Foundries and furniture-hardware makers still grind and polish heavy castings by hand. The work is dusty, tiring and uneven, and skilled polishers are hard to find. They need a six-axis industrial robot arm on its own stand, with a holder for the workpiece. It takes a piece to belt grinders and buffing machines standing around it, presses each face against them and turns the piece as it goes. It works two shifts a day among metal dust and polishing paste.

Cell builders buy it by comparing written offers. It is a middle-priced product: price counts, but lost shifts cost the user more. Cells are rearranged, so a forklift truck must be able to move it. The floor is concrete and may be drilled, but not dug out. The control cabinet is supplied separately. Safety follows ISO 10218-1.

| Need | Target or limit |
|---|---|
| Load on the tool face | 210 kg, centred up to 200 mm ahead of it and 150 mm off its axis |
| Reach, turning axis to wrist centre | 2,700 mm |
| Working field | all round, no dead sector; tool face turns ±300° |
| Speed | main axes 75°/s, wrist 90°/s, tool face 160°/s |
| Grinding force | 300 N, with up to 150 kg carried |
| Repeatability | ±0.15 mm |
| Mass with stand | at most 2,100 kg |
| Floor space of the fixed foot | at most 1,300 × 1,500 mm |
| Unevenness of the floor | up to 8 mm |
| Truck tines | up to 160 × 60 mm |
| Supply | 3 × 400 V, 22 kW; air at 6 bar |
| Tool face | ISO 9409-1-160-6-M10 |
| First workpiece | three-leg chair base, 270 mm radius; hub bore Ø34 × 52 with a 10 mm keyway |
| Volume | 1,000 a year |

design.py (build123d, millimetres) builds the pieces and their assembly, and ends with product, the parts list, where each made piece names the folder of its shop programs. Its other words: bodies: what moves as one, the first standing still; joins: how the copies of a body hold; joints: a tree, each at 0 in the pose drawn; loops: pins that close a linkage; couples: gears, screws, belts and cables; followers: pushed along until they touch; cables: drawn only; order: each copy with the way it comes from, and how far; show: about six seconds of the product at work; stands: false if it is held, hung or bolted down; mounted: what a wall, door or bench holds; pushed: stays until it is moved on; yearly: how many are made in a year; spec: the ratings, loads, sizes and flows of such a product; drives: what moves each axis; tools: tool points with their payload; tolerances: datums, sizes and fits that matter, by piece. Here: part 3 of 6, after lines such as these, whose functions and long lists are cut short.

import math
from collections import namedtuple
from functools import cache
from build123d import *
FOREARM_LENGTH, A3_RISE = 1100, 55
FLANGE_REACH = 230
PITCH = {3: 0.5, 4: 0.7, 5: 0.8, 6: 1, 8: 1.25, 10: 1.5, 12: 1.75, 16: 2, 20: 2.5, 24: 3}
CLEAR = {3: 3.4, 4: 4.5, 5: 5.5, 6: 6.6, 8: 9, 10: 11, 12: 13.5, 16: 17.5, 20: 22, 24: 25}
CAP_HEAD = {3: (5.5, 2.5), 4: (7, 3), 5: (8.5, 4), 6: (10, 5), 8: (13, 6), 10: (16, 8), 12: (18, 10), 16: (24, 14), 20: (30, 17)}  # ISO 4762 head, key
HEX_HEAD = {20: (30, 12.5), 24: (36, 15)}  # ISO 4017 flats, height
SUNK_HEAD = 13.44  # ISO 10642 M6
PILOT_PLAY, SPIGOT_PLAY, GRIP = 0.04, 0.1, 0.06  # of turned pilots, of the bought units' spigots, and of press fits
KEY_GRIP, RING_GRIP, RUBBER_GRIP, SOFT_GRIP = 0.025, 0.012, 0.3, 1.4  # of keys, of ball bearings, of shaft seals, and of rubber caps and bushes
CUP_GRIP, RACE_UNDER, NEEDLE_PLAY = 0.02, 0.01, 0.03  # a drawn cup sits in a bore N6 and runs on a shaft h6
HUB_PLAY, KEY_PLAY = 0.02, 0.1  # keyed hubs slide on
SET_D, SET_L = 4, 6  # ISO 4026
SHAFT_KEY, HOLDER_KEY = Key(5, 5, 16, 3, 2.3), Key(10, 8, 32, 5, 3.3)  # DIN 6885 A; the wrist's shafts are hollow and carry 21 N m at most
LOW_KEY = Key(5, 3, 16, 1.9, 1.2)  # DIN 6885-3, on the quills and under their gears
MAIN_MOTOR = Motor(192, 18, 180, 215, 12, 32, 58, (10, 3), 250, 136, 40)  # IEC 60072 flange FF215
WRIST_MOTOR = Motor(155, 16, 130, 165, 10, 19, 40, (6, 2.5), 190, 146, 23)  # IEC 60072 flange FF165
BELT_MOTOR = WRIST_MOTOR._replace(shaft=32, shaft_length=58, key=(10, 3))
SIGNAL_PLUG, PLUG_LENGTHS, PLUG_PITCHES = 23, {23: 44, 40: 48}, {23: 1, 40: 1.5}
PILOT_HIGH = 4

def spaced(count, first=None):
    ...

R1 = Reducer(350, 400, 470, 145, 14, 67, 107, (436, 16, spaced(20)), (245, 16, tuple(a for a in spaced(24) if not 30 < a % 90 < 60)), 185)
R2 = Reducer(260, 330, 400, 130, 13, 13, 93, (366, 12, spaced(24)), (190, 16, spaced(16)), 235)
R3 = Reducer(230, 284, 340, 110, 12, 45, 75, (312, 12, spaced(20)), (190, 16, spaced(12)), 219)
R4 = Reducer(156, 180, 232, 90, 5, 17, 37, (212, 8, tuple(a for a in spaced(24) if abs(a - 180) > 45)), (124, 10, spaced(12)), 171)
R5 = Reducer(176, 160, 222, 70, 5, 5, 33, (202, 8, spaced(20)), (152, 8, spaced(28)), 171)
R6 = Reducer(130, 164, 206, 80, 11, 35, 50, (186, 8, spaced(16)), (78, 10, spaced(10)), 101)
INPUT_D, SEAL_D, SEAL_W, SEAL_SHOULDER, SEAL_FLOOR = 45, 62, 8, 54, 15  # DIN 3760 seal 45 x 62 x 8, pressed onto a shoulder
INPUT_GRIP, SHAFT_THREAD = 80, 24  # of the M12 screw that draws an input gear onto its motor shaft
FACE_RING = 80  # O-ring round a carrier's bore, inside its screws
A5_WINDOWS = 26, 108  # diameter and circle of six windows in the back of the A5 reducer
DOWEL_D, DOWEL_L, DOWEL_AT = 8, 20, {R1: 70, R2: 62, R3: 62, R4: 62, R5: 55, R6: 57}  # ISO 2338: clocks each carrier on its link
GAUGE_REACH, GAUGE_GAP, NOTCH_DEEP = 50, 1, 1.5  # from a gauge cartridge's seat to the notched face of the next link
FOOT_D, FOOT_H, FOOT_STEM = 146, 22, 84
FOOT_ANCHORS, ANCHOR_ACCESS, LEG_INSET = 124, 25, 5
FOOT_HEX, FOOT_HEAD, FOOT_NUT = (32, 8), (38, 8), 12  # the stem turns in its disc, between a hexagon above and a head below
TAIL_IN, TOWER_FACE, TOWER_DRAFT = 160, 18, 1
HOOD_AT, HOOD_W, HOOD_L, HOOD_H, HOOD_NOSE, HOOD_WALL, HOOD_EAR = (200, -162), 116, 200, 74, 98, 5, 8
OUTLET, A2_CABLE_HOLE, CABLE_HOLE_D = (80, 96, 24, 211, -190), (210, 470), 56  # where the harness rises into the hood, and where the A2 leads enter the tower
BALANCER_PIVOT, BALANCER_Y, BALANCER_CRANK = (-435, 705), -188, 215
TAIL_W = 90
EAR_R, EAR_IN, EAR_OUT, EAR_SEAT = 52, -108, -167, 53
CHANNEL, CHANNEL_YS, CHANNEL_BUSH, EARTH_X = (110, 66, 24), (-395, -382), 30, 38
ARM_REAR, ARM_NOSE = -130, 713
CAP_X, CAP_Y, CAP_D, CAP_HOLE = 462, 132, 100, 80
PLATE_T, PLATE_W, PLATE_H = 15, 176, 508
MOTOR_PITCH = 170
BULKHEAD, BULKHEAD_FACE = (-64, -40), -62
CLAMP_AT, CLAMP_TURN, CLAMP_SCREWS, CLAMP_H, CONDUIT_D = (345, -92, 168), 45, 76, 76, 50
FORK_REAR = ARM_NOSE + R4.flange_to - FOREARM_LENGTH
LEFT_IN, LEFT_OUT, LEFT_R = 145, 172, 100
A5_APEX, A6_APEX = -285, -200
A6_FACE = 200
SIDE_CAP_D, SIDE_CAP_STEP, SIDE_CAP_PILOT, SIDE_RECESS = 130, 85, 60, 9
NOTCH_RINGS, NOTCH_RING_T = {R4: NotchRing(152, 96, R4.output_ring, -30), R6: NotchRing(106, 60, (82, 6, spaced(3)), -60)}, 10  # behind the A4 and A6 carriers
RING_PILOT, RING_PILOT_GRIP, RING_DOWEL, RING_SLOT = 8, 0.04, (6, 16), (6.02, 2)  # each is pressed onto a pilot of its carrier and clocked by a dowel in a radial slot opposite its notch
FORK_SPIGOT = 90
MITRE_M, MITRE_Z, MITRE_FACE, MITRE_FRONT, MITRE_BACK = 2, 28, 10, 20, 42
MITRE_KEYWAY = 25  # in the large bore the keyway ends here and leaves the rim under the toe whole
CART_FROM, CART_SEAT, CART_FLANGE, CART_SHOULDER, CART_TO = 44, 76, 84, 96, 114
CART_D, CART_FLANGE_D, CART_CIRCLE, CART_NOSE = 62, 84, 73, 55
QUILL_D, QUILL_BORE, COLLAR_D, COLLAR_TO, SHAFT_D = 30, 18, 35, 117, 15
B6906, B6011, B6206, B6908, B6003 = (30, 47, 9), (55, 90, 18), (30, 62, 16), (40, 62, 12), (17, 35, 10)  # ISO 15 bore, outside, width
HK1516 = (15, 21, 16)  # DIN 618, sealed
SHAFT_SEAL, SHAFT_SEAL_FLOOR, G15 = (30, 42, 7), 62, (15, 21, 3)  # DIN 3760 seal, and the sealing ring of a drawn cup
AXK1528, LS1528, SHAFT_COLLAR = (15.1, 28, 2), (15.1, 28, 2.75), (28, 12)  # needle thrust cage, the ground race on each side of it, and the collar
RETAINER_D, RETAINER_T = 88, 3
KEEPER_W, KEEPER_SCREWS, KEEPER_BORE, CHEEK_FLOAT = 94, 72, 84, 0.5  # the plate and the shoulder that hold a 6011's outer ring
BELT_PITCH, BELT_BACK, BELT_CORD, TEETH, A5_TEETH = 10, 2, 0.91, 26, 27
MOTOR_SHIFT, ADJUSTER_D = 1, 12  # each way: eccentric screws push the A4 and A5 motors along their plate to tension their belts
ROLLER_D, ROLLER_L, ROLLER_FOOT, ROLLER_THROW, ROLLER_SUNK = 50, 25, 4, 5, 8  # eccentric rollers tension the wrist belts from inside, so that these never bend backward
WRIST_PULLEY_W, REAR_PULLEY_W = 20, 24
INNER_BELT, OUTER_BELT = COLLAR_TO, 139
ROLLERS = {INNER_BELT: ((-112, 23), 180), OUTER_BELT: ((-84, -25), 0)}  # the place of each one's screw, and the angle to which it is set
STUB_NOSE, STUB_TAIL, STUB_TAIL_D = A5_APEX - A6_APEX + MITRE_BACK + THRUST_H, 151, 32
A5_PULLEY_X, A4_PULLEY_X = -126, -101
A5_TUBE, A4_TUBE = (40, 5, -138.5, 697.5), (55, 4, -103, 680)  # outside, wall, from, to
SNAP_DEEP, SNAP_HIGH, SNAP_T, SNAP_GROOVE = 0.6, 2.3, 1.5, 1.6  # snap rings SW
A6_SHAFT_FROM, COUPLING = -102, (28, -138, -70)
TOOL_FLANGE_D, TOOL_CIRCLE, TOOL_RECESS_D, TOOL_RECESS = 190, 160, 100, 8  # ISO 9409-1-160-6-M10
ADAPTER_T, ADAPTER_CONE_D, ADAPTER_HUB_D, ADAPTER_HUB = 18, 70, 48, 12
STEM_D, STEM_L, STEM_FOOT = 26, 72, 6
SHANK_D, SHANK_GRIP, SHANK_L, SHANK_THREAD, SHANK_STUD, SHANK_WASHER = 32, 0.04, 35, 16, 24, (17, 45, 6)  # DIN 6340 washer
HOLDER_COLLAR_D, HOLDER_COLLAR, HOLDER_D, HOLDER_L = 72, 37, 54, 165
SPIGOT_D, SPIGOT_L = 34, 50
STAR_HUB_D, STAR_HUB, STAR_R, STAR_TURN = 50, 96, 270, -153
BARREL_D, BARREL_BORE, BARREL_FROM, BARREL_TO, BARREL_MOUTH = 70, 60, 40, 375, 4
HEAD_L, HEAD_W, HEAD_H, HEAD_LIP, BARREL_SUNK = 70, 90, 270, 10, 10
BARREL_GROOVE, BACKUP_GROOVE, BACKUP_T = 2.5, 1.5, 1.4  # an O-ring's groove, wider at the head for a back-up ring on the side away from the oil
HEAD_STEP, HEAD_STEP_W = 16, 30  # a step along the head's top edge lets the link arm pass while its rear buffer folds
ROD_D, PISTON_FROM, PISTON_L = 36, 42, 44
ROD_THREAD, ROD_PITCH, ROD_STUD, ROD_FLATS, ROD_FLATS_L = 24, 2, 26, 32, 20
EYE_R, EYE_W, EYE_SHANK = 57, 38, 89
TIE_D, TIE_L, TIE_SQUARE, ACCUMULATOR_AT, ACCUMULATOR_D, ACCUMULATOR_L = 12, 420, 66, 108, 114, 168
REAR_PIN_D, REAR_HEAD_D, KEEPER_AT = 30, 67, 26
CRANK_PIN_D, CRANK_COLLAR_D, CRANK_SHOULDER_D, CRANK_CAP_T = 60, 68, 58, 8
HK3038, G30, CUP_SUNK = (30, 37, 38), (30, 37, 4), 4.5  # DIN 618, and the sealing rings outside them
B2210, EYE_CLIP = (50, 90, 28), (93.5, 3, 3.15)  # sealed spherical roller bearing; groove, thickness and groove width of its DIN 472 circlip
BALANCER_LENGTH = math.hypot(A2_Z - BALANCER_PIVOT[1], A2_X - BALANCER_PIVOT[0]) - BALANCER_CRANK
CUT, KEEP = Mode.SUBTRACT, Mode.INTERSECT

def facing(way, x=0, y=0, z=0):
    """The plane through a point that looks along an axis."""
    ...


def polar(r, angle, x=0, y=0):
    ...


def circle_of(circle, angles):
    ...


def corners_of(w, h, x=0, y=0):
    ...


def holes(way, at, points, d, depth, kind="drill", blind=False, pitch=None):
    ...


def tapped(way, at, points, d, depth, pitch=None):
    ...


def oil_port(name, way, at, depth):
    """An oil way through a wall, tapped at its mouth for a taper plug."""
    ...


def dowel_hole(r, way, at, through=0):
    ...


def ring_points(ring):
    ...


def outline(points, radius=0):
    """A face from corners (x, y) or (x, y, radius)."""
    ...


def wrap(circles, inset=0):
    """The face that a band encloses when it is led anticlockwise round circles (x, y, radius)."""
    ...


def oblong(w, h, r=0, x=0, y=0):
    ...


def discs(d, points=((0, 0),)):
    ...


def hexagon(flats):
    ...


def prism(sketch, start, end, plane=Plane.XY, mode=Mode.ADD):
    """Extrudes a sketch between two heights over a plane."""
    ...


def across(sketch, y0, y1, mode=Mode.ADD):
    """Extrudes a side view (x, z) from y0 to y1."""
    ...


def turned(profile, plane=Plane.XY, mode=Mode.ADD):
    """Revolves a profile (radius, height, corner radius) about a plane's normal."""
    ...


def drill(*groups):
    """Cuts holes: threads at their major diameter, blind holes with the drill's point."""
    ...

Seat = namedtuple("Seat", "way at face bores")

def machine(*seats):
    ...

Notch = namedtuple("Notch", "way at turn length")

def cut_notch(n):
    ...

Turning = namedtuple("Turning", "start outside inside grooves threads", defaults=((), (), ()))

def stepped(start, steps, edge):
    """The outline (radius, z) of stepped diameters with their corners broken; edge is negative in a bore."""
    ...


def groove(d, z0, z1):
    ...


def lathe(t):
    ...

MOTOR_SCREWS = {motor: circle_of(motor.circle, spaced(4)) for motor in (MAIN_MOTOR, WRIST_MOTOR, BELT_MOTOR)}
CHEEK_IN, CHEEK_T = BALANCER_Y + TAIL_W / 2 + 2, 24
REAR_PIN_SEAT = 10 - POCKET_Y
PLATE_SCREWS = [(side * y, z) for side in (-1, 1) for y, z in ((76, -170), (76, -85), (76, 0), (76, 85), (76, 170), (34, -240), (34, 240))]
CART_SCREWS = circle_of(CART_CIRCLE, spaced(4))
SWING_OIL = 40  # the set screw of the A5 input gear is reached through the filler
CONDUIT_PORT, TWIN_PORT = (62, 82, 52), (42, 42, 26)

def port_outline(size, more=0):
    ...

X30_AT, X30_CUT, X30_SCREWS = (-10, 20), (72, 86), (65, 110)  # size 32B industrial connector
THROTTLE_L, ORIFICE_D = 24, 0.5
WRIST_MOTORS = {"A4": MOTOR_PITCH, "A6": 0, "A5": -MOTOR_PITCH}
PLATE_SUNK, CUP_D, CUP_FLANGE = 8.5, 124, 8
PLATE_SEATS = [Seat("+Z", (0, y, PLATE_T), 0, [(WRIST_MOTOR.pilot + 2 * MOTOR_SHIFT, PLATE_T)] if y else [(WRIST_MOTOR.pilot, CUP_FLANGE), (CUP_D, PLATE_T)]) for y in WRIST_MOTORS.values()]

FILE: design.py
PLATE_HOLES = {
    "screw": holes("+Z", (0, 0, PLATE_T), PLATE_SCREWS, CLEAR[8], PLATE_T),
    "motor": holes("+Z", (0, 0, PLATE_T), [(x, y + at) for at in WRIST_MOTORS.values() for x, y in MOTOR_SCREWS[WRIST_MOTOR]], 10, PLATE_T, "tap"),
    "pin": holes("+Z", (0, 0, PLATE_T), [(-76, -128), (76, 128)], 6.1, PLATE_T, "ream"),
    "adjuster": holes("+Z", (0, 0, PLATE_T), circle_of(2 * MOTOR_PITCH - WRIST_MOTOR.square - ADJUSTER_D, (90, 270)), 6, PLATE_T, "tap"),
}


def plate_outline():
    return oblong(PLATE_W, PLATE_H, 60)


def make_motor_plate():
    with BuildPart() as plate:
        prism(plate_outline(), 0, PLATE_T)
        machine(*PLATE_SEATS)
        drill(*PLATE_HOLES.values())
        prism(discs(14, PLATE_SCREWS), PLATE_T - PLATE_SUNK, PLATE_T, mode=CUT)
    return plate.part


def key_outline(key, z, grip=0):
    return wrap([(0, z + side * (key.length - key.width) / 2, (key.width + grip) / 2) for side in (-1, 1)])


def keyway(d, width, deep):
    """The slot on the +x side of a bore."""
    return oblong(d / 2 + deep, width, 0, (d / 2 + deep) / 2)


def key_for(d):
    return LOW_KEY if d == QUILL_D else SHAFT_KEY


def key_seats(seats, size=None):
    """Cuts a key's seat on the +x side at each (diameter, z)."""
    for d, z in seats:
        key = size or key_for(d)
        prism(key_outline(key, z), d / 2 - key.sunk, d / 2 + 1, Plane.YZ, CUT)


CART_RING = CART_SEAT - 8
CARTRIDGE = Turning(CART_FROM, [(CART_D - PILOT_PLAY, CART_SEAT), (CART_FLANGE_D, CART_FLANGE), (60, CART_SHOULDER), (CART_NOSE, CART_TO)],
                    [(B6906[1], CART_FROM + B6906[2]), (SHAFT_SEAL[1], SHAFT_SEAL_FLOOR), (38, CART_TO - B6906[2]), (B6906[1], CART_TO)], [(CART_D - 3.2, CART_RING - 1.25, CART_RING + 1.25)])
CARTRIDGE_HOLES = holes("+Z", (0, 0, CART_FLANGE), CART_SCREWS, CLEAR[5], CART_FLANGE - CART_SEAT)
GEAR_KEY = (QUILL_D, (MITRE_KEYWAY + MITRE_BACK) / 2)
CROSS_SHAFTS = {belt: Turning(MITRE_FRONT, [(QUILL_D, CART_TO), (COLLAR_D, belt), (SHAFT_D, belt + WRIST_PULLEY_W + 1)]) for belt in (INNER_BELT, OUTER_BELT)}
CROSS_KEYS = {belt: [GEAR_KEY, (SHAFT_D, belt + 10)] for belt in CROSS_SHAFTS}
QUILL_TO = INNER_BELT + WRIST_PULLEY_W + 1
QUILL_CUPS, STUB_CUPS = (CART_FROM + 1, QUILL_TO - HK1516[2] - 0.5), (STUB_NOSE + G15[2] + 1, STUB_TAIL - HK1516[2] - 0.5)  # where each needle cup begins; a sealing ring lies before the first


def cup_bores(cups, end):
    """Two seats for needle cups, with a shoulder behind each."""
    return [(HK1516[1] - CUP_GRIP, cups[0] + HK1516[2]), (QUILL_BORE, cups[1]), (HK1516[1] - CUP_GRIP, end)]


QUILL = Turning(MITRE_FRONT, [(QUILL_D, CART_TO), (COLLAR_D, COLLAR_TO), (QUILL_D, QUILL_TO)], cup_bores(QUILL_CUPS, QUILL_TO))
QUILL_KEYS = [GEAR_KEY, (QUILL_D, INNER_BELT + 10)]
STUB = Turning(STUB_NOSE, [(QUILL_D, CART_TO), (COLLAR_D, COLLAR_TO), (STUB_TAIL_D - PILOT_PLAY, STUB_TAIL)], cup_bores(STUB_CUPS, STUB_TAIL))
STUB_KEYS = [GEAR_KEY, (STUB_TAIL_D, COLLAR_TO + 12)]
A4_TUBE_KEYS = [(A4_TUBE[0], A4_PULLEY_X + REAR_PULLEY_W / 2), (A4_TUBE[0], A4_TUBE[3] - 14)]
A5_TUBE_KEYS = [(A5_TUBE[0], A5_PULLEY_X + REAR_PULLEY_W / 2)]
A4_TUBE_GROOVES = [(A4_TUBE[0] - 2 * SNAP_DEEP, z, z + SNAP_GROOVE) for z in (A4_PULLEY_X + 2 - SNAP_GROOVE, BULKHEAD_FACE + B6011[2])]
A5_TUBE_GROOVES = [(A5_TUBE[0] - 2 * SNAP_DEEP, z, z + SNAP_GROOVE) for z in [A5_PULLEY_X + REAR_PULLEY_W - 2]]
A5_TUBE_SLOT = 20
A5_TUBE_SEAT = [(STUB_TAIL_D / 2 + 0.5, A5_TUBE[3]), (STUB_TAIL_D / 2, A5_TUBE[3] - 0.5), (STUB_TAIL_D / 2, A5_TUBE[3] - 36)]
CUP_FROM = ARM_REAR - PLATE_T + PILOT_HIGH
BEARING_CUP = Turning(CUP_FROM + 0.05, [(WRIST_MOTOR.pilot - 0.5, ARM_REAR - PLATE_T + CUP_FLANGE), (CUP_D - SPIGOT_PLAY, ARM_REAR), (76, A5_TUBE[2] + B6908[2])],
                      [(54, A5_TUBE[2]), (B6908[1], A5_TUBE[2] + B6908[2])])
A6_SHAFT = (A6_SHAFT_FROM, FOREARM_LENGTH + A6_APEX - MITRE_FRONT)
A5_SHAFT = (35 - LEFT_IN, OUTER_BELT + WRIST_PULLEY_W + 1)
SHAFT_KEYS = {shaft: [(SHAFT_D, shaft[1] - 11)] for shaft in (A5_SHAFT, A6_SHAFT)}
FLAT, FLAT_LENGTHS = 6, {A5_SHAFT: 80, A6_SHAFT: 38}


def make_gear_cartridge():
    with BuildPart() as cartridge:
        lathe(CARTRIDGE)
        drill(CARTRIDGE_HOLES)
    return cartridge.part


def keyed_shaft(turning, keys):
    with BuildPart() as shaft:
        lathe(turning)
        key_seats(keys)
    return shaft.part


def make_a5_cross_shaft():
    return keyed_shaft(CROSS_SHAFTS[OUTER_BELT], CROSS_KEYS[OUTER_BELT])


def make_a6_cross_shaft():
    return keyed_shaft(CROSS_SHAFTS[INNER_BELT], CROSS_KEYS[INNER_BELT])


def make_a6_quill():
    return keyed_shaft(QUILL, QUILL_KEYS)


def make_a5_stub_shaft():
    return keyed_shaft(STUB, STUB_KEYS)


def tube_slot():
    return wrap([(0, z, SHAFT_KEY.width / 2) for z in (A5_TUBE[3] - A5_TUBE_SLOT, A5_TUBE[3] + 4)])


def make_a4_drive_tube():  # snap rings hold its pulley and its bearing between them
    d, wall, start, end = A4_TUBE
    with BuildPart() as tube:
        prism(discs(d) - discs(d - 2 * wall), start, end)
        for sizes in A4_TUBE_GROOVES:
            groove(*sizes)
        key_seats(A4_TUBE_KEYS)
    return tube.part


def make_a5_drive_tube():  # it plugs onto the stub shaft and its key
    d, wall, start, end = A5_TUBE
    with BuildPart() as tube:
        prism(discs(d) - discs(d - 2 * wall), start, end)
        turned([(0, end), *A5_TUBE_SEAT, (0, A5_TUBE_SEAT[-1][1])], mode=CUT)
        groove(*A5_TUBE_GROOVES[0])
        key_seats(A5_TUBE_KEYS)
        prism(tube_slot(), 0, d, Plane.YZ, CUT)
    return tube.part


def make_bearing_cup():  # carries the A5 drive tube in the motor plate, under the A6 motor's pilot
    with BuildPart() as cup:
        lathe(BEARING_CUP)
    return cup.part


def plain_shaft(ends):
    """Ground bar with a flat at one end and a key at the other."""
    with BuildPart() as shaft:
        prism(discs(SHAFT_D), *ends)
        prism(oblong(4, SHAFT_D, 0, FLAT + 2), ends[0], ends[0] + FLAT_LENGTHS[ends], mode=CUT)
        key_seats(SHAFT_KEYS[ends])
    return shaft.part


def make_a6_drive_shaft():
    return plain_shaft(A6_SHAFT)


def make_a5_input_shaft():
    return plain_shaft(A5_SHAFT)


def retainer_outline():
    return discs(RETAINER_D) - discs(B6206[1] - 7) - discs(CLEAR[5], CART_SCREWS)


def make_bearing_retainer():  # takes the thrust of the last mitre pair
    with BuildPart() as retainer:
        prism(retainer_outline(), 0, RETAINER_T)
    return retainer.part


def keeper_outline():
    return oblong(KEEPER_W, KEEPER_W, 11) - discs(KEEPER_BORE) - discs(CLEAR[5], corners_of(KEEPER_SCREWS, KEEPER_SCREWS))


def make_bearing_keeper():
    with BuildPart() as keeper:
        prism(keeper_outline(), 0, RETAINER_T)
    return keeper.part


def notch_ring_outline(r):  # its notch is on +x
    ring = NOTCH_RINGS[r]
    circle, thread, angles = ring.screws
    return discs(ring.outside) - discs(ring.bore - 2) - discs(thread + 1.5, circle_of(circle, [a - ring.turn for a in angles]))


RING_SEATS = {r: Seat("+Z", (0, 0, NOTCH_RING_T), 0, [(ring.bore, NOTCH_RING_T)]) for r, ring in NOTCH_RINGS.items()}
RING_SLOTS = {r: [(side * RING_SLOT[1] / 2 - ring.screws[0] / 2, 0) for side in (-1, 1)] for r, ring in NOTCH_RINGS.items()}
RING_NOTCHES = {r: Notch("+X", (ring.outside / 2, 0, NOTCH_RING_T / 2), 90, NOTCH_RING_T + 4) for r, ring in NOTCH_RINGS.items()}


def notched_ring(r):
    with BuildPart() as ring:
        prism(notch_ring_outline(r), 0, NOTCH_RING_T)
        machine(RING_SEATS[r])
        prism(wrap([(*end, RING_SLOT[0] / 2) for end in RING_SLOTS[r]]), 0, NOTCH_RING_T, mode=CUT)
        cut_notch(RING_NOTCHES[r])
    return ring.part


def make_a4_notch_ring():
    return notched_ring(R4)


def make_a6_notch_ring():
    return notched_ring(R6)


SIDE_CAP = Turning(-1.5, [(SIDE_CAP_STEP, 0), (SIDE_CAP_D, SIDE_RECESS), (SIDE_CAP_PILOT + GRIP, LEFT_OUT - LEFT_IN), (SIDE_CAP_PILOT - 4 - PILOT_PLAY, LEFT_OUT - LEFT_IN + 7)])


def make_side_cap():  # centres the A5 carrier in the left cheek
    with BuildPart() as cap:
        lathe(SIDE_CAP)
    return cap.part


# ================================================================ flange and part holder
FLANGE_BACK = A6_FACE - FLANGE_REACH
FLANGE_WEB = 12
TOOL_SCREWS, TOOL_PIN = circle_of(TOOL_CIRCLE, spaced(6)), circle_of(TOOL_CIRCLE, [0])
TOOL_FLANGE = Turning(FLANGE_BACK - TOOL_RECESS, [(TOOL_FLANGE_D, 0)], [(R6.output, FLANGE_BACK), (50, FLANGE_BACK + FLANGE_WEB), (TOOL_RECESS_D, 0)], [(TOOL_FLANGE_D - 3, -20, -17)])
FLANGE_HOLES = {
    "carrier": holes("+Z", (0, 0, FLANGE_BACK + FLANGE_WEB), ring_points(R6.output_ring), CLEAR[10], FLANGE_WEB),
    "tool": tapped("+Z", (0, 0, 0), TOOL_SCREWS, 10, 16),
    "pin": holes("+Z", (0, 0, 0), TOOL_PIN, 10, 11, "ream", True),
    "dowel": dowel_hole(R6, "-Z", (0, 0, FLANGE_BACK)),
}
STEM_FROM = ADAPTER_T + ADAPTER_HUB
ADAPTER = Turning(-6, [(TOOL_RECESS_D - SPIGOT_PLAY, 0), (TOOL_FLANGE_D, ADAPTER_T), (ADAPTER_CONE_D, STEM_FROM, ADAPTER_HUB_D)], [(SHANK_D, STEM_FROM)])
ADAPTER_SUNK = 11
ADAPTER_HOLES = {
    "screw": holes("+Z", (0, 0, ADAPTER_T), TOOL_SCREWS, CLEAR[10], ADAPTER_T),
    "pin": holes("+Z", (0, 0, ADAPTER_T), TOOL_PIN, 10.1, ADAPTER_T, "ream"),
}


def studded(d, length, thread, pitch, stud):
    """A bar from z = 0 with a threaded stud at each end, each with its relief."""
    root, relief = thread - 1.5 * pitch, 2 * pitch
    return Turning(-stud, [(thread, 0), (d, length), (thread, length + stud)], (), [(root, -relief, 0), (root, length, length + relief)],
                   [(thread, pitch, -stud, -relief), (thread, pitch, length + relief, length + stud)])


WORK_FROM, STUD_END, STUD_RELIEF = STEM_L + HOLDER_L, -SHANK_L - SHANK_STUD, -SHANK_L - 5
HOLDER = Turning(STUD_END, [(SHANK_THREAD, -SHANK_L), (SHANK_D + SHANK_GRIP, 0), (ADAPTER_HUB_D, STEM_L), (HOLDER_COLLAR_D, STEM_L + HOLDER_COLLAR), (HOLDER_D, WORK_FROM),
                            (SPIGOT_D - SPIGOT_PLAY, WORK_FROM + SPIGOT_L)], (), [(STEM_D, STEM_FOOT, STEM_L), (SHANK_THREAD - 3, STUD_RELIEF, -SHANK_L)],
                 [(SHANK_THREAD, PITCH[SHANK_THREAD], STUD_END, STUD_RELIEF)])
HOLDER_KEYS = [(SHANK_D, -SHANK_L / 2), (SPIGOT_D, WORK_FROM + SPIGOT_L / 2)]
HOLDER_HOLE = tapped("+Z", (0, 0, WORK_FROM + SPIGOT_L), [(0, 0)], 12, 24)


def make_tool_flange():
    with BuildPart() as flange:
        lathe(TOOL_FLANGE)
        drill(*FLANGE_HOLES.values())
    return flange.part


def make_adapter_plate():
    with BuildPart() as adapter:
        lathe(ADAPTER)
        drill(*ADAPTER_HOLES.values())
        prism(discs(18, TOOL_SCREWS), ADAPTER_T - ADAPTER_SUNK, ADAPTER_T, mode=CUT)
        prism(keyway(SHANK_D, HOLDER_KEY.width, HOLDER_KEY.way), ADAPTER.start, STEM_FROM, mode=CUT)
    return adapter.part


def make_part_holder():
    with BuildPart() as holder:
        lathe(HOLDER)
        key_seats(HOLDER_KEYS, HOLDER_KEY)
        drill(HOLDER_HOLE)
    return holder.part


WORK_SEAT = SPIGOT_L + 20
STAR_LEG = ((10, 36, 44, STAR_HUB - 1), (60, 33, 42, 88), (170, 27, 8, 45), (STAR_R, 20, -28, -2))  # radius, width, bottom, top


def make_chair_base():
    with BuildPart() as star:
        turned([(0, 0), (STAR_HUB_D / 2 - 3, 0), (STAR_HUB_D / 2, STAR_HUB, 4), (0, STAR_HUB)])
        for a in spaced(3, STAR_TURN):
            loft([Rot(0, 0, a) * (Plane.YZ.offset(r) * oblong(w, z1 - z0, 5, 0, (z0 + z1) / 2)) for r, w, z0, z1 in STAR_LEG])
            turned([(0, -44), (11, -44), (13, 3, 5), (0, 3)], facing("+Z", *polar(STAR_R, a)))
        turned([(0, 0), (SPIGOT_D / 2, 0), (SPIGOT_D / 2, SPIGOT_L + 2), (6.75, SPIGOT_L + 2), (6.75, WORK_SEAT), (10, WORK_SEAT), (10, STAR_HUB + 2), (0, STAR_HUB + 2)], mode=CUT)
        prism(keyway(SPIGOT_D, HOLDER_KEY.width + KEY_PLAY, HOLDER_KEY.way), 0, SPIGOT_L, mode=CUT)
    return star.part


# ================================================================ counterbalance, along z from its rear pivot
# Oil on the rod side works against 1.9 l of nitrogen charged to 100 bar. It stands at 130 bar with the link arm upright and at 186 bar with it level,
# where the rod pulls 33 kN and relieves A2 of 7 kN m. A fast stroke in a warm cell reaches 270 bar; 0.44 l of oil is in reserve.
# At that peak of 49 kN the two rear needle cups (158 kN) have a static safety of 3.2, the roller bearing on the crank (108 kN) one of 2.2.
TAIL_FACE, HEAD_FROM = BARREL_FROM + BARREL_SUNK, BARREL_TO - BARREL_SUNK
TIES = corners_of(TIE_SQUARE, TIE_SQUARE)
BARREL = Turning(BARREL_FROM, [(BARREL_D - 0.1, BARREL_TO)], [(BARREL_BORE, BARREL_TO - BARREL_MOUTH), (BARREL_BORE, BARREL_TO, BARREL_BORE + 2.2)],
                 [(BARREL_D - 3.2, z - w / 2, z + w / 2) for z, w in ((BARREL_FROM + 5, BARREL_GROOVE), (BARREL_TO - 5, BARREL_GROOVE + BACKUP_GROOVE))])
BACKUP_RING = (BARREL.grooves[1][0], BARREL_D, BACKUP_T)
ROD_FROM = PISTON_FROM + PISTON_L
ROD_L = BALANCER_LENGTH - EYE_SHANK - ROD_FROM
ROD = studded(ROD_D - 0.05, ROD_L, ROD_THREAD, ROD_PITCH, ROD_STUD)
ROD_FLATS_AT = ROD_L - ROD_FLATS_L / 2 - 5  # for a spanner, beyond the wiper's reach
GLIDE_RING, GUIDE_RING = (55, BARREL_BORE + 0.2, 4), (56.9, BARREL_BORE - 0.06, 3.9)  # their grooves are to ISO 7425-1 and ISO 10766
PISTON = Turning(0, [(BARREL_BORE - 0.4, PISTON_L)], (), [(49, PISTON_L / 2 - 2.1, PISTON_L / 2 + 2.1), *((GUIDE_RING[0], z, z + 4) for z in (4, PISTON_L - 8))])
PISTON_HOLE = tapped("+Z", (0, 0, PISTON_L), [(0, 0)], ROD_THREAD, ROD_STUD + 3, ROD_PITCH)  # blind, so that no oil passes the thread
PISTON_PINS = holes("-Z", (0, 0, 0), circle_of(40, (0, 180)), 6, 6, blind=True)  # for a pin spanner
TAIL_SEATS = {"pivot": Seat("+Y", (0, TAIL_W / 2, 0), 0, [(HK3038[1] - CUP_GRIP, TAIL_W)]), "barrel": Seat("+Z", (0, 0, TAIL_FACE), 0, [(BARREL_D, BARREL_SUNK)])}
TAIL_HOLES = tapped("+Z", (0, 0, TAIL_FACE), TIES, TIE_D, 23)
TAIL_VENT = {"vent": holes("+Z", (24, 0, BARREL_FROM), [(0, 0)], 5, 11, blind=True), **oil_port("breather", "+X", (HEAD_W / 2, 0, BARREL_FROM - 12), 25)}  # airs the room behind the piston
TAIL_GREASE, EYE_GREASE = (holes("-X", (-r, 0, 0), [(0, 0)], 6, r - cup[1] / 2, "tap") for r, cup in ((HEAD_W / 2, HK3038), (EYE_R, B2210)))
GALLERY, ROD_BUSH, ROD_SEAL, ROD_WIPER = 22, (ROD_D, 40, 20), (ROD_D, 46, 8), (ROD_D, 45, 7)
BUSH_FROM = HEAD_L - HEAD_LIP - ROD_BUSH[2]
HEAD_SEATS = {
    "barrel": Seat("-Z", (0, 0, 0), 0, [(BARREL_D, BARREL_SUNK), (50, GALLERY + 10), (ROD_SEAL[1], BUSH_FROM), (ROD_BUSH[1], HEAD_L - HEAD_LIP), (ROD_D + 0.6, HEAD_L)]),
    "wiper": Seat("+Z", (0, 0, HEAD_L), 0, [ROD_WIPER[1:]]),
}
PORT_SPOT, PLUG_SPOT, PORT_SUNK = 44, 28, 0.5  # every bonded seal lies on a spot face
HEAD_HOLES = {
    "tie": holes("-Z", (0, 0, 0), TIES, CLEAR[TIE_D], HEAD_L),
    "seat": holes("-Z", (0, 0, 0), circle_of(2 * ACCUMULATOR_AT, (0, 180)), PORT_SPOT, PORT_SUNK, "spot"),
    "port": tapped("-Z", (0, 0, PORT_SUNK), circle_of(2 * ACCUMULATOR_AT, (0, 180)), 18, 14, 1.5),
    **{f"seat {way}": holes(way, (side * HEAD_H / 2, 0, GALLERY), [(0, 0)], PLUG_SPOT, PORT_SUNK, "spot") for way, side in (("+X", 1), ("-X", -1))},
    **{f"gallery {way}": holes(way, (side * HEAD_H / 2, 0, GALLERY), [(0, 0)], 14.5, HEAD_H / 2 - 23) for way, side in (("+X", 1), ("-X", -1))},
    **{f"plug {way}": holes(way, (side * (HEAD_H / 2 - PORT_SUNK), 0, GALLERY), [(0, 0)], 16, 14, "tap", pitch=1.5) for way, side in (("+X", 1), ("-X", -1))},
}
EYE_SEAT = Seat("+Y", (0, EYE_W / 2, 0), 0, [(B2210[1] - CUP_GRIP, (EYE_W + B2210[2]) / 2), (B2210[1] - 7, EYE_W)])
EYE_HOLE = tapped("-Z", (0, 0, -EYE_SHANK), [(0, 0)], ROD_THREAD, ROD_STUD + 3, ROD_PITCH)
PIN_HEAD = 8
REAR_PIN = Turning(REAR_PIN_SEAT - CHEEK_IN - CHEEK_T + 1, [(REAR_PIN_D - RACE_UNDER, 0), (REAR_HEAD_D, PIN_HEAD)])
REAR_PIN_HOLE = holes("+Z", (0, 0, PIN_HEAD), [(0, KEEPER_AT)], CLEAR[8], PIN_HEAD)
CRANK_SHOULDER = EAR_OUT - BALANCER_Y - B2210[2] / 2
CRANK_PIN_TO = CRANK_SHOULDER + B2210[2] - 1
CRANK_PIN = Turning(1 - EAR_SEAT, [(CRANK_PIN_D + GRIP, 0), (CRANK_COLLAR_D, 4), (CRANK_SHOULDER_D, CRANK_SHOULDER), (B2210[0] - RACE_UNDER, CRANK_PIN_TO)])  # chilled, and shrunk into the link arm
CRANK_PIN_HOLE = tapped("+Z", (0, 0, CRANK_PIN_TO), [(0, 0)], 12, 24)


def tail_outline():
    return outline([(-HEAD_W / 2, -40, 36), (HEAD_W / 2, -40, 36), (HEAD_W / 2, TAIL_FACE), (-HEAD_W / 2, TAIL_FACE)])


def eye_outline():
    return wrap([(0, 0, EYE_R), (-20, 3 - EYE_SHANK, 3), (20, 3 - EYE_SHANK, 3)])


def make_cylinder_tail():
    with BuildPart() as tail:
        across(tail_outline(), -TAIL_W / 2, TAIL_W / 2)
        machine(*TAIL_SEATS.values())
        drill(TAIL_HOLES, *TAIL_VENT.values(), TAIL_GREASE)
    return tail.part


def make_cylinder_barrel():
    with BuildPart() as barrel:
        lathe(BARREL)
    return barrel.part


def make_cylinder_head():
    with BuildPart() as head:
        prism(oblong(HEAD_H, HEAD_W), 0, HEAD_L)
        prism(oblong(2 * HEAD_STEP, 2 * HEAD_STEP_W, 0, -HEAD_H / 2, -HEAD_W / 2), 0, HEAD_L, mode=CUT)
        machine(*HEAD_SEATS.values())
        drill(*HEAD_HOLES.values())
    return head.part


def make_piston():
    with BuildPart() as piston:
        lathe(PISTON)
        drill(PISTON_HOLE, PISTON_PINS)
    return piston.part


def make_piston_rod():
    with BuildPart() as rod:
        lathe(ROD)
        for side in (-1, 1):
            across(oblong(4, ROD_FLATS_L, 0, side * (ROD_FLATS / 2 + 2), ROD_FLATS_AT), -ROD_D, ROD_D, CUT)
    return rod.part


def make_rod_eye():
    with BuildPart() as eye:
        across(eye_outline(), -EYE_W / 2, EYE_W / 2)
        machine(EYE_SEAT)
        across(discs(EYE_CLIP[0]), B2210[2] / 2, B2210[2] / 2 + EYE_CLIP[2], CUT)
        drill(EYE_HOLE, EYE_GREASE)
    return eye.part


def make_rear_pin():
    with BuildPart() as pin:
        lathe(REAR_PIN)
        drill(REAR_PIN_HOLE)
    return pin.part


def make_crank_pin():
    with BuildPart() as pin:
        lathe(CRANK_PIN)
        drill(CRANK_PIN_HOLE)
    return pin.part


def crank_cap_outline():
    return discs(CRANK_SHOULDER_D) - discs(CLEAR[12])


def make_crank_cap():  # clamps the bearing's inner ring on the crank pin
    with BuildPart() as cap:
        prism(crank_cap_outline(), 0, CRANK_CAP_T)
    return cap.part


# ================================================================ bought units
def journal(r, play=0):
    """The faces on which a reducer's carrier runs in its case: two main bearings with the pin ring between them."""
    front, back = r.output / 2 - SPIGOT_PLAY / 2 + play, min(r.output / 2, r.body / 2 - 12) + play
    z0, z1 = -round(0.36 * r.high) - play, -round(0.7 * r.high) + play
    return [(front, z0), (back - 5, z0), (back - 5, z1), (back, z1), (back, -r.high)]


def case_sunk(r):
    return (r.case_ring[1] + 1) * (r.flange_from == r.case_from)


O_RING_AT, O_RING_CORD, O_RING_GROOVE = 7, 3, 2.4
OPEN_REDUCERS = (R1, R2, R3, R5)  # their oil reaches the output face
A1_FILLER = oil_port("filler", "+Y", (0, R1.body / 2, -22), (R1.body - R1.output) / 2 + 1)


def make_reducer_case(r):
    spigot, groove = r.body / 2 - SPIGOT_PLAY / 2, -r.flange_to - O_RING_AT
    inside = journal(r, 0.05)
    nose = [] if case_sunk(r) else [(spigot, -r.flange_from), (spigot, -r.case_from, 2)]
    with BuildPart() as case:
        turned([(inside[0][0], -r.case_from), *inside, (spigot - 1, -r.high), (spigot, 1 - r.high), (spigot, groove - 2), (r.body / 2 - O_RING_GROOVE, groove - 2),
                (r.body / 2 - O_RING_GROOVE, groove + 2), (spigot, groove + 2), (spigot, -r.flange_to), (r.flange / 2, -r.flange_to), (r.flange / 2, -r.flange_from, 1), *nose])
        prism(discs(CLEAR[r.case_ring[1]], ring_points(r.case_ring)), -r.flange_to, -r.flange_from, mode=CUT)
        if r is R1:
            drill(*A1_FILLER.values())
        if r is R5:  # its back carries the input gear, and is open to the lubricant of the swing housing
            prism(discs(r.body - 20) - discs(32.1) - discs(A5_WINDOWS[0], circle_of(A5_WINDOWS[1], spaced(6, 0))), -r.high, 4 - r.high)
        if case_sunk(r):
            prism(discs(CAP_HEAD[r.case_ring[1]][0] + 1.5, ring_points(r.case_ring)), -r.flange_from - case_sunk(r), 0, mode=CUT)
    return case.part


CARRIER_BORES = {R4: [(FORK_SPIGOT, 12), (86, 27), (64, 56), (72.1, R4.high)], R5: [(SIDE_CAP_PILOT - 4, 8), (32.1, R5.high - 4.5), (R5.body, R5.high)],
                 R6: [(0, 12), (B6003[1] + PILOT_PLAY, 24), (37, R6.high)]}
A6_RING_HOLES = tapped("-Z", (0, 0, -R6.high), ring_points(NOTCH_RINGS[R6].screws), 6, 12)


def carrier_threads(r):
    return tapped("+Z", (0, 0, 0), ring_points(r.output_ring), r.output_ring[1], 2 * r.output_ring[1] + (r is R6) * 2 - 2)


def make_reducer_carrier(r):
    outside = journal(r)
    with BuildPart() as carrier:
        turned([(0, 0), (outside[0][0] - 1, 0), (outside[0][0], -1), *outside, (0, -r.high)])
        depth = 0
        for d, deep in CARRIER_BORES.get(r, [(INPUT_D + 0.1, r.high)]):
            if d:
                prism(discs(d), -deep, -depth, mode=CUT)
            depth = deep
        if r in OPEN_REDUCERS:
            prism(discs(FACE_RING + 7) - discs(FACE_RING - 1), -O_RING_GROOVE, 0, mode=CUT)
        prism(discs(DOWEL_D, [(DOWEL_AT[r], 0)]), -DOWEL_L / 2, 0, mode=CUT)
        if ring := NOTCH_RINGS.get(r):
            lathe(Turning(-r.high - RING_PILOT, [(ring.bore + RING_PILOT_GRIP, 1 - r.high)], [(ring.bore - 12, 1 - r.high)]))
            prism(discs(RING_DOWEL[0], circle_of(ring.screws[0], [ring.turn + 180])), -r.high, RING_DOWEL[1] / 2 - r.high, mode=CUT)
        if r is R5:  # ways to its cranks and pin ring
            prism(discs(A5_WINDOWS[0], circle_of(A5_WINDOWS[1], spaced(6, 0))), -r.high, -r.high / 2, mode=CUT)
        if r is R6:
            drill(A6_RING_HOLES)
        if r is R4:  # screwed through from behind
            prism(discs(CLEAR[10], ring_points(r.output_ring)), -r.high, 0, mode=CUT)
        else:
            prism(discs(r.output_ring[1], ring_points(r.output_ring)), -carrier_threads(r).depth, 0, mode=CUT)
    return carrier.part


# a set screw: the radius of what its tip bears on, its place along the hub, and its angle from the key
SetScrew = namedtuple("SetScrew", "tip z turn")
A4_GEAR_SET, A5_GEAR_SET = SetScrew(A4_TUBE[0] / 2, -104, 90), SetScrew(FLAT, -SWING_OIL, 0)
COUPLING_SET, COLLAR_SET = SetScrew(FLAT, COUPLING[2] - 12, 0), SetScrew(SHAFT_D / 2, SHAFT_COLLAR[1] / 2, 0)


def set_plane(screw):
    return Plane(Rot(0, 0, screw.turn) * facing("+X", screw.tip, 0, screw.z).location)


def set_hole(screw):
    turned([(0, -1), (SET_D / 2, -1), (SET_D / 2, SET_L + 2), (CLEAR[SET_D] / 2, SET_L + 2.5), (CLEAR[SET_D] / 2, 40), (0, 40)], set_plane(screw), CUT)


def keyed_bore(d, z0, z1, motor_key=None):
    width, deep = (motor_key[0], motor_key[1] + 0.3) if motor_key else (key_for(d).width, key_for(d).way)
    prism(discs(d + HUB_PLAY) + keyway(d, width + KEY_PLAY, deep), z0, z1, mode=CUT)


def flatted_bore(z0, z1):
    prism(discs(SHAFT_D + HUB_PLAY) - oblong(4, SHAFT_D, 0, FLAT + 2.05), z0, z1, mode=CUT)


def make_input_gear(length):
    with BuildPart() as gear:
        lathe(Turning(-length, [(INPUT_D, -PILOT_HIGH - 1)]))
        keyed_bore(MAIN_MOTOR.shaft, -MAIN_MOTOR.shaft_length, 0, MAIN_MOTOR.key)
        prism(discs(CLEAR[12]), -length, 0, mode=CUT)
        prism(discs(20), -length, -MAIN_MOTOR.shaft_length - INPUT_GRIP, mode=CUT)
    return gear.part


def make_a4_input_gear():
    with BuildPart() as gear:
        lathe(Turning(A4_GEAR_SET.z - 6, [(72, -57)], [(46, -57)]))
        keyed_bore(A4_TUBE[0], A4_GEAR_SET.z - 6, A4_TUBE[3] - FOREARM_LENGTH - FORK_REAR + 1)
        set_hole(A4_GEAR_SET)
    return gear.part


def make_a5_input_gear():
    with BuildPart() as gear:
        lathe(Turning(12 - LEFT_IN, [(32, A5_GEAR_SET.z + 8)]))
        flatted_bore(A5_SHAFT[0], 0)
        set_hole(A5_GEAR_SET)
    return gear.part


A6_PILOT = A6_FACE - 13 - B6003[2]


def make_a6_input_gear():  # its far end runs in the carrier
    return keyed_shaft(Turning(MITRE_FRONT, [(QUILL_D, CART_FROM + B6206[2]), (36, A6_PILOT - 2), (22, A6_PILOT), (B6003[0], A6_PILOT + B6003[2])]), [GEAR_KEY])


def motor_rooms(m):
    """The rooms in a servo motor for rotor, brake and resolver: radius, from, to."""
    return [(round(m.square * r), round(m.length * a), round(m.length * b)) for r, a, b in ((0.27, 0.08 if m is MAIN_MOTOR else 0.14, 0.67), (0.34, 0.7, 0.84), (0.21, 0.88, 0.97))]


def motor_sockets(m):
    """The thread and the plane of the power and the resolver socket."""
    return [(d, facing("+X", m.square / 2 - 6, y, m.length - 42)) for d, y in ((m.plug, m.circle / 4 - 14), (SIGNAL_PLUG, m.circle / 4 - 54))]

@cache
def make_motor_stator(m):
    half, notch = m.square / 2 - 3, MOTOR_SCREWS[m][0][0] - m.screw - 2
    corner = [(half, notch, 4), (notch, notch, m.screw), (notch, half, 4)]
    cross = [(i * a, j * b, r) for i, j in ((1, 1), (-1, 1), (-1, -1), (1, -1)) for a, b, r in corner[::i * j]]
    body, shield = round(0.68 * m.length), round(0.86 * m.length)
    with BuildPart() as stator:
        prism(oblong(m.square, m.square, 18) - discs(m.screw + 2, MOTOR_SCREWS[m]), 0, m.flange)
        prism(discs(m.pilot - SPIGOT_PLAY), -PILOT_HIGH, 0)
        prism(outline(cross), m.flange, body)
        prism(outline([(0.95 * x, 0.95 * y, r) for x, y, r in cross]), body + 4, shield)
        prism(oblong(m.cap, m.cap, m.cap / 5) & outline([(0.93 * x, 0.93 * y, r) for x, y, r in cross]), body, m.length)
        chamfer(stator.faces().sort_by(Axis.Z)[-1].edges(), 2.5)
        turned([(0, m.length), (11, m.length), (11, m.length + 3, 1), (0, m.length + 3)])  # cap over the shaft's hexagon, by which an axis is turned free
        for d, socket in motor_sockets(m):
            prism(oblong(max(d + 3, 32), max(d + 3, 32), 4), -30, 0, socket)
            prism(discs(d), 0, 14, socket)
        prism(discs(m.shaft + 3.1), -PILOT_HIGH, m.length - 5, mode=CUT)
        for r, z0, z1 in motor_rooms(m):
            prism(discs(2 * r), z0, z1, mode=CUT)
    return stator.part


def make_motor_rotor(m):
    r, z0, z1 = motor_rooms(m)[0]
    with BuildPart() as rotor:
        lathe(Turning(-m.shaft_length, [(m.shaft, 0), (m.shaft + 3, z0 + 0.1), (2 * r - 1.6, z1 - 0.1), (m.shaft + 3, m.length - 6)]))
        prism(wrap([(0, z, m.key[0] / 2) for z in (m.key[0] - m.shaft_length - 2, -12)]), 0, m.shaft / 2 + m.key[1], Plane.YZ)
        if m is MAIN_MOTOR:  # DIN 332 tapped centre
            prism(discs(12), -m.shaft_length, SHAFT_THREAD - m.shaft_length, mode=CUT)
    return rotor.part


def make_ring(bore, outside, width, start=0):
    with BuildPart() as ring:
        prism(discs(outside) - discs(bore), start, start + width)
    return ring.part


def make_slit_ring(bore, outside, width, start=0):
    with BuildPart() as ring:
        prism(discs(outside) - discs(bore) - oblong(outside, 3, 0, -outside / 2), start, start + width)
    return ring.part


def make_snap_ring(d):
    return make_slit_ring(d - 2 * SNAP_DEEP, d + 2 * (SNAP_HIGH - SNAP_DEEP), SNAP_T, (SNAP_GROOVE - SNAP_T) / 2)


def make_needle_bearing(size):
    return make_ring(size[0] + NEEDLE_PLAY, *size[1:])


def make_key(size):
    with BuildPart() as key:
        prism(key_outline(size, 0, KEY_GRIP), 0, size.high)
    return key.part


def make_motor_insert(m, room):
    r, z0, z1 = motor_rooms(m)[room]
    return make_ring(m.shaft + 3.6, 2 * r, z1 - z0, z0)


def make_bearing_ring(size, outer, grip=RING_GRIP):
    """One ring of a bearing; the outer one carries the balls or rollers and the seals."""
    bore, outside, width = size
    land, ball, gap = bore / 2 + 0.16 * (outside - bore), 0.25 * width, 0.05 * outer
    seat = (outside + grip if outer else bore - grip) / 2
    with BuildPart() as ring:
        turned([(seat, 0, 0.3), (land + gap, 0), (land + gap, width / 2 - ball), (land + gap - ball / 2, width / 2, ball), (land + gap, width / 2 + ball), (land + gap, width),
                (seat, width, 0.3)])
        for z in (0, width - 0.5) * outer:
            prism(discs(outside - 0.28 * (outside - bore)), z, z + 0.5, mode=CUT)
    return ring.part


def mitre_set(bore):
    return SetScrew(bore / 2, MITRE_BACK - 3.5, -90)


def make_mitre_gear(bore):
    cone = MITRE_M * MITRE_Z / math.sqrt(2)
    small = 1 - MITRE_FACE / cone
    flank = [(-1.35, 1.0), (0, 0.74), (1, 0.33)]  # height over the pitch cone and half thickness, in modules

    def on_cone(share, high):
        return ((cone + high * MITRE_M) * share / math.sqrt(2), (cone - high * MITRE_M) * share / math.sqrt(2))

    def tooth_end(share):
        sides = [[Vector(on_cone(share, h)[0], side * t * MITRE_M * share, on_cone(share, h)[1]) for h, t in flank] for side in (-1, 1)]
        return Face(Wire([Edge.make_three_point_arc(*s) for s in sides] + [Edge.make_line(sides[0][k], sides[1][k]) for k in (0, 2)]))

    with BuildPart() as gear:
        toe, heel = on_cone(small - 0.01, -1.2), on_cone(1.01, -1.2)
        turned([(0, toe[1]), toe, heel, on_cone(1.01, -3.5), (23, 35), (23, MITRE_BACK), (0, MITRE_BACK)])
        tooth = loft([tooth_end(small), tooth_end(1)], ruled=True, mode=Mode.PRIVATE)
        with PolarLocations(0, MITRE_Z):
            add(tooth)
        prism(discs(bore + HUB_PLAY), 0, MITRE_BACK, mode=CUT)
        keyed_bore(bore, MITRE_KEYWAY if bore == QUILL_D else 0, MITRE_BACK)
        set_hole(mitre_set(bore))
    return gear.part


Pulley = namedtuple("Pulley", "width bore flanged hub hub_d teeth", defaults=(False, 0, 50, TEETH))
TUBE_PULLEY_W = REAR_PULLEY_W - 4
PULLEYS = {"Quill pulley": Pulley(WRIST_PULLEY_W, QUILL_D), "Cross pulley": Pulley(WRIST_PULLEY_W, SHAFT_D, True),
           "Input pulley": Pulley(WRIST_PULLEY_W, SHAFT_D, teeth=A5_TEETH), "A5 cross pulley": Pulley(WRIST_PULLEY_W, SHAFT_D, True, teeth=A5_TEETH),
           "A4 tube pulley": Pulley(TUBE_PULLEY_W, A4_TUBE[0], False, BULKHEAD_FACE - A4_PULLEY_X - 2 - TUBE_PULLEY_W, 66),
           "A5 tube pulley": Pulley(TUBE_PULLEY_W, A5_TUBE[0], False, A5_PULLEY_X + 2 - A5_TUBE[2] - B6908[2], 47),
           "A4 motor pulley": Pulley(REAR_PULLEY_W, BELT_MOTOR.shaft, True, A4_PULLEY_X - COUPLING[1]),
           "A5 motor pulley": Pulley(REAR_PULLEY_W, BELT_MOTOR.shaft, True, A5_PULLEY_X - COUPLING[1])}
TOOTH_GAP = ((-2.35, -2.6), (0.5, -3.9), (0.5, 3.9), (-2.35, 2.6))  # from a pulley's rim


def pulley_r(teeth):
    return teeth * BELT_PITCH / math.pi / 2 - BELT_CORD


def pulley_set(p):
    """In the wrist a pulley's set screw bears on the key, on a motor on the shaft; those on the tubes have none."""
    if not p.hub:
        return SetScrew(p.bore / 2 + key_for(p.bore).high - key_for(p.bore).sunk, p.width / 2, 0)
    return SetScrew(p.bore / 2, 6 - p.hub, 90) if p.flanged else None


def make_pulley(p):
    r = pulley_r(p.teeth)
    gap = outline([(r + x, y) for x, y in TOOTH_GAP])
    with BuildPart() as pulley:
        prism(discs(2 * r) - [Rot(0, 0, a) * gap for a in spaced(p.teeth, 0)], 0, p.width)
        for z in (0, p.width - 1.5) * p.flanged:
            prism(discs(2 * r + 6), z, z + 1.5)
        if p.hub:
            prism(discs(p.hub_d), -p.hub, 0)
        keyed_bore(p.bore, -p.hub, p.width, BELT_MOTOR.key if p.width == REAR_PULLEY_W else None)
        if pulley_set(p):
            set_hole(pulley_set(p))
    return pulley.part


def belt_wheels(centres, teeth, roller=None):
    """What a belt runs round, anticlockwise: two pulleys and, set to an angle, a tension roller inside its upper or lower run."""
    wheels = [(centres, 0, pulley_r(teeth)), (0, 0, pulley_r(teeth))]
    if roller:
        at, turn = roller
        wheels.insert(2 if at[1] > 0 else 1, (*polar(ROLLER_THROW, turn, *at), ROLLER_D / 2))
    return wheels


BELTS = {"A6 wrist belt": (belt_wheels(A6_APEX, TEETH, ROLLERS[INNER_BELT]), WRIST_PULLEY_W), "A5 wrist belt": (belt_wheels(A5_APEX, A5_TEETH, ROLLERS[OUTER_BELT]), WRIST_PULLEY_W),
         "Motor belt": (belt_wheels(MOTOR_PITCH, TEETH), REAR_PULLEY_W)}


def make_belt(wheels, width):
    with BuildPart() as belt:
        prism(wrap(wheels, -BELT_BACK) - wrap(wheels), 2, width - 2)
    return belt.part


ROLLER_HUB_D, ROLLER_RIM = 22, 1.5


def make_roller_eccentric():  # a hexagon key in its face turns it
    with BuildPart() as hub:
        prism(discs(ROLLER_HUB_D, [(ROLLER_THROW, 0)]), 0, ROLLER_L)
        for span in ((0, ROLLER_FOOT), (ROLLER_L - ROLLER_RIM, ROLLER_L)):
            prism(discs(ROLLER_HUB_D + 4, [(ROLLER_THROW, 0)]), *span)
        prism(discs(6.2), 0, ROLLER_L, mode=CUT)
        prism(discs(11) + Pos(10.4, 0) * hexagon(4), ROLLER_L - ROLLER_SUNK, ROLLER_L, mode=CUT)
    return hub.part


def make_roller_ring():
    return make_ring(ROLLER_HUB_D + PILOT_PLAY, ROLLER_D, ROLLER_L - ROLLER_FOOT - ROLLER_RIM - 0.2, ROLLER_FOOT + 0.1)


def make_belt_adjuster():
    with BuildPart() as screw:
        shank(6, 12)
        prism(discs(ADJUSTER_D, [(1.2 * MOTOR_SHIFT, 0)]), 0, 10)
        prism(hexagon(4), 5, 10, mode=CUT)
    return screw.part


def make_coupling():
    d, start, end = COUPLING
    with BuildPart() as sleeve:
        lathe(Turning(start, [(d, end)]))
        keyed_bore(WRIST_MOTOR.shaft, start, ARM_REAR - PLATE_T + WRIST_MOTOR.shaft_length + 2, WRIST_MOTOR.key)
        flatted_bore(start, end)
        set_hole(COUPLING_SET)
    return sleeve.part


def make_shaft_collar():
    with BuildPart() as collar:
        lathe(Turning(0, [SHAFT_COLLAR], [(SHAFT_D + HUB_PLAY, SHAFT_COLLAR[1])]))
        set_hole(COLLAR_SET)
    return collar.part


def make_lip_seal(shaft, outside, width, grip=RUBBER_GRIP):
    """Its back lies at z = 0; it opens toward what it holds back."""
    lip, web = (shaft - max(grip, 0.4)) / 2, min((outside - shaft) / 6, 2)
    with BuildPart() as seal:
        turned([(lip + web / 2, 0), ((outside + grip) / 2, 0), ((outside + grip) / 2, width), (outside / 2 - 0.75 * web, width), (outside / 2 - 0.75 * web, web), (lip + 1.2 * web, web),
                (lip + 0.9 * web, width - web / 2), (lip, width - web)])
    return seal.part


def make_o_ring(bore, cord):
    with BuildPart() as ring:
        Torus((bore + cord) / 2, cord / 2)
    return ring.part


def shank(d, length):
    turned([(0, 0), (d / 2, 0), (d / 2, 0.6 - length), (d / 2 - 0.6, -length), (0, -length)])


@cache
def make_screw(standard, d, length):
    with BuildPart() as screw:
        shank(d, length)
        if standard == "ISO4017":
            flats, high = HEX_HEAD[d]
            prism(hexagon(flats), 0, high)
            turned([(flats / 2, high), (flats, high), (flats, high - 0.4 * flats)], mode=CUT)
        elif standard == "ISO10642":
            turned([(0, 0), (SUNK_HEAD / 2, 0), (0, -SUNK_HEAD / 2)])
            prism(hexagon(4), -2.2, 0, mode=CUT)
        else:
            head, key = CAP_HEAD[d]
            turned([(0, 0), (head / 2, 0), (head / 2, 0.9 * d), (head / 2 - 0.09 * d, d), (0, d)])
            prism(hexagon(key), 0.45 * d, d, mode=CUT)
    return screw.part


def make_headless(d, length, key):
    """A set screw or taper plug."""
    with BuildPart() as screw:
        shank(d, length)
        prism(hexagon(key), -0.4 * length, 0, mode=CUT)
    return screw.part


def make_nut(d, flats, high):
    with BuildPart() as nut:
        prism(hexagon(flats) - discs(d), 0, high)
        turned([(0, 0), (flats / 2, 0), (flats / 2 + 0.62 * high, high / 2), (flats / 2, high), (0, high)], mode=KEEP)
    return nut.part


def make_pin(d, start, end, edge):
    with BuildPart() as pin:
        turned([(0, start), *stepped(start, [(d, end)], edge), (0, end)])
    return pin.part


def make_fitting(thread, length, profile, flats=0, hex_high=0, bore=0):
    """A part that is screwed in: its stud, a hexagon and a round body."""
    with BuildPart() as fitting:
        shank(thread, length)
        turned([(0, 0), *profile, (0, profile[-1][1])])
        if flats:
            prism(hexagon(flats), 0, hex_high)
        if bore:
            prism(discs(bore), -length, profile[-1][1], mode=CUT)
    return fitting.part


def make_socket_fitting(thread, length, profile, key):
    with BuildPart() as fitting:
        add(make_fitting(thread, length, profile))
        prism(hexagon(key), profile[-1][1] - 7, profile[-1][1], mode=CUT)
    return fitting.part


def make_purge_throttle():
    with BuildPart() as throttle:
        add(make_fitting(16, 8, [(10.5, 0), (10.5, THROTTLE_L)], 22, 8))
        turned([(0, -8), (3, -8), (3, 0), (ORIFICE_D / 2, 0), (ORIFICE_D / 2, 2), (6, 2), (6, THROTTLE_L - 10), (8, THROTTLE_L - 10), (8, THROTTLE_L), (0, THROTTLE_L)], mode=CUT)
    return throttle.part


def make_crush_buffer(d, length):  # a steel tube that folds up once, behind a nose; it is renewed after a crash
    return make_fitting(10, 15, [(d / 2, 0), (d / 2, length - 4, 2), (d / 2 - 9, length)])


def make_gauge_cartridge(reach):
    tip = GAUGE_GAP - reach
    with BuildPart() as cartridge:
        add(make_fitting(12, 11, [(8, 0), (8, 13, 2)], 22, 5))
        turned([(0, tip), (2.5, tip + 2.5), (2.5, tip + 12), (5, tip + 12), (5, 0), (0, 0)])
    return cartridge.part


def make_accumulator():
    r, top = ACCUMULATOR_D / 2, ACCUMULATOR_L
    with BuildPart() as vessel:
        add(make_fitting(18, 12, [(15, 0), (15, 20), (r, 26, 40), (r, top, 40), (13, top + 6), (13, top + 24, 2)], 36, 16))
        turned([(0, -12), (5, -12), (5, 26), (r - 6, 32, 34), (r - 6, top - 6, 34), (0, top)], mode=CUT)
    return vessel.part


def make_pressure_gauge():
    with BuildPart() as gauge:
        add(make_fitting(16, 12, [(7, 0), (7, 22)], 22, 10))
        across(discs(50, [(0, 44)]), -13, 13)
    return gauge.part


def make_levelling_foot():
    r, head = FOOT_D / 2, FOOT_HEAD[0] / 2 + 0.5
    with BuildPart() as foot:
        turned([(head, 0), (r, 0, 3), (r, 12, 3), (r - 24, 12), (r - 26, FOOT_H, 5), (12.1, FOOT_H), (12.1, FOOT_HEAD[1] + 1), (head, FOOT_HEAD[1] + 1)])
        prism(discs(CLEAR[12], circle_of(FOOT_ANCHORS, (0, 180))), 0, FOOT_H, mode=CUT)
    return foot.part


def make_foot_stem():
    with BuildPart() as stem:
        lathe(Turning(0.9, [(FOOT_HEAD[0], FOOT_HEAD[1] + 0.9), (24, FOOT_STEM)]))
        prism(hexagon(FOOT_HEX[0]), FOOT_H, FOOT_H + FOOT_HEX[1])
    return stem.part


def make_sealing_cap():
    with BuildPart() as cap:
        turned([(0, 4), (CAP_D / 2, 4, 3), (CAP_D / 2, 0), ((CAP_HOLE + SOFT_GRIP) / 2, 0), ((CAP_HOLE + SOFT_GRIP) / 2, -10, 1), (CAP_HOLE / 2 - 3, -10), (CAP_HOLE / 2 - 3, 1), (0, 1)])
    return cap.part


def make_motor_plug(d):
    r, length = d / 2, PLUG_LENGTHS[d]
    with BuildPart() as plug:
        turned([(0, 14), (r, 14), (r, 1), (r + 2.5, 1), (r + 2.5, 20), (r + 1, 21), (r + 1, length - 8), (r - 2.5, length), (0, length)])
    return plug.part


def make_motor_connector():
    with BuildPart() as connector:
        prism(oblong(86, 124, 6) - discs(CLEAR[5], corners_of(*X30_SCREWS)), 0, 4)
        prism(oblong(X30_CUT[0] - 2, X30_CUT[1] - 6, 3), -14, 0)
        prism(oblong(80, 93, 5), 4, 30)
        extrude(Plane.XY.offset(30) * oblong(82, 94, 6), amount=76, taper=2)
        prism(oblong(94, 60, 4), 18, 38)
        prism(hexagon(46), 106, 116)
    return connector.part


TWIN_LEADS = ((-6, 0), (9, 0))  # where a main motor's power and resolver lead lie in a grommet


def twin_holes():
    return [discs(cable_d(0, kind), [at]) for kind, at in enumerate(TWIN_LEADS)]


def make_port_grommet(size):  # slides into a port of the hood
    with BuildPart() as grommet:
        prism(port_outline(size, RUBBER_GRIP), -HOOD_WALL, HOOD_WALL)
        for side in (-1, 1):
            prism(port_outline(size, 4), side * HOOD_WALL / 2, side * (HOOD_WALL + 2))
        for hole in twin_holes() if size is TWIN_PORT else [discs(CONDUIT_D)]:
            prism(Pos(0, size[2]) * hole, -2 * HOOD_WALL, 2 * HOOD_WALL, mode=CUT)
    return grommet.part


def make_cable_grommet():
    r = (CABLE_HOLE_D + SOFT_GRIP) / 2
    with BuildPart() as grommet:
        turned([(0, 4), (r + 4, 4, 2), (r + 4, 0), (r, 0), (r, -TOWER_FACE, 1), (r - 4, -TOWER_FACE), (r - 4, -4), (0, -4)])
        for hole in twin_holes():
            prism(hole, -4, 4, mode=CUT)
    return grommet.part


def make_conduit_bush():  # holds a conduit's end in the mouth of the link arm's channel
    w, h, r = CHANNEL
    with BuildPart() as bush:
        prism(oblong(w + SOFT_GRIP, h + SOFT_GRIP, r + SOFT_GRIP / 2) - discs(CONDUIT_D) - discs(EARTH_D, [(EARTH_X, 0)]), 0, CHANNEL_BUSH)
        prism(oblong(w - 7, h - 7, r - 3.5) - discs(CONDUIT_D + 12), 4, CHANNEL_BUSH, mode=CUT)
    return bush.part


EARTH_D, LUG_T, LUG_L, ENTRY_T = 5, 1, 22, 6


def cable_d(lane, kind):
    """Of a motor's power cable (kind 0) or resolver cable (kind 1)."""
    return 7 if kind else 12 if lane < 3 else 10


def entry_spot(lane, kind):
    """Where that cable leaves the connector box: up and across."""
    high, wide = polar(1, 60 * lane + 30 * kind)
    return (18 * high, 40 * wide * abs(wide) + 2 * wide) if kind else (12 * high, 26 * wide)
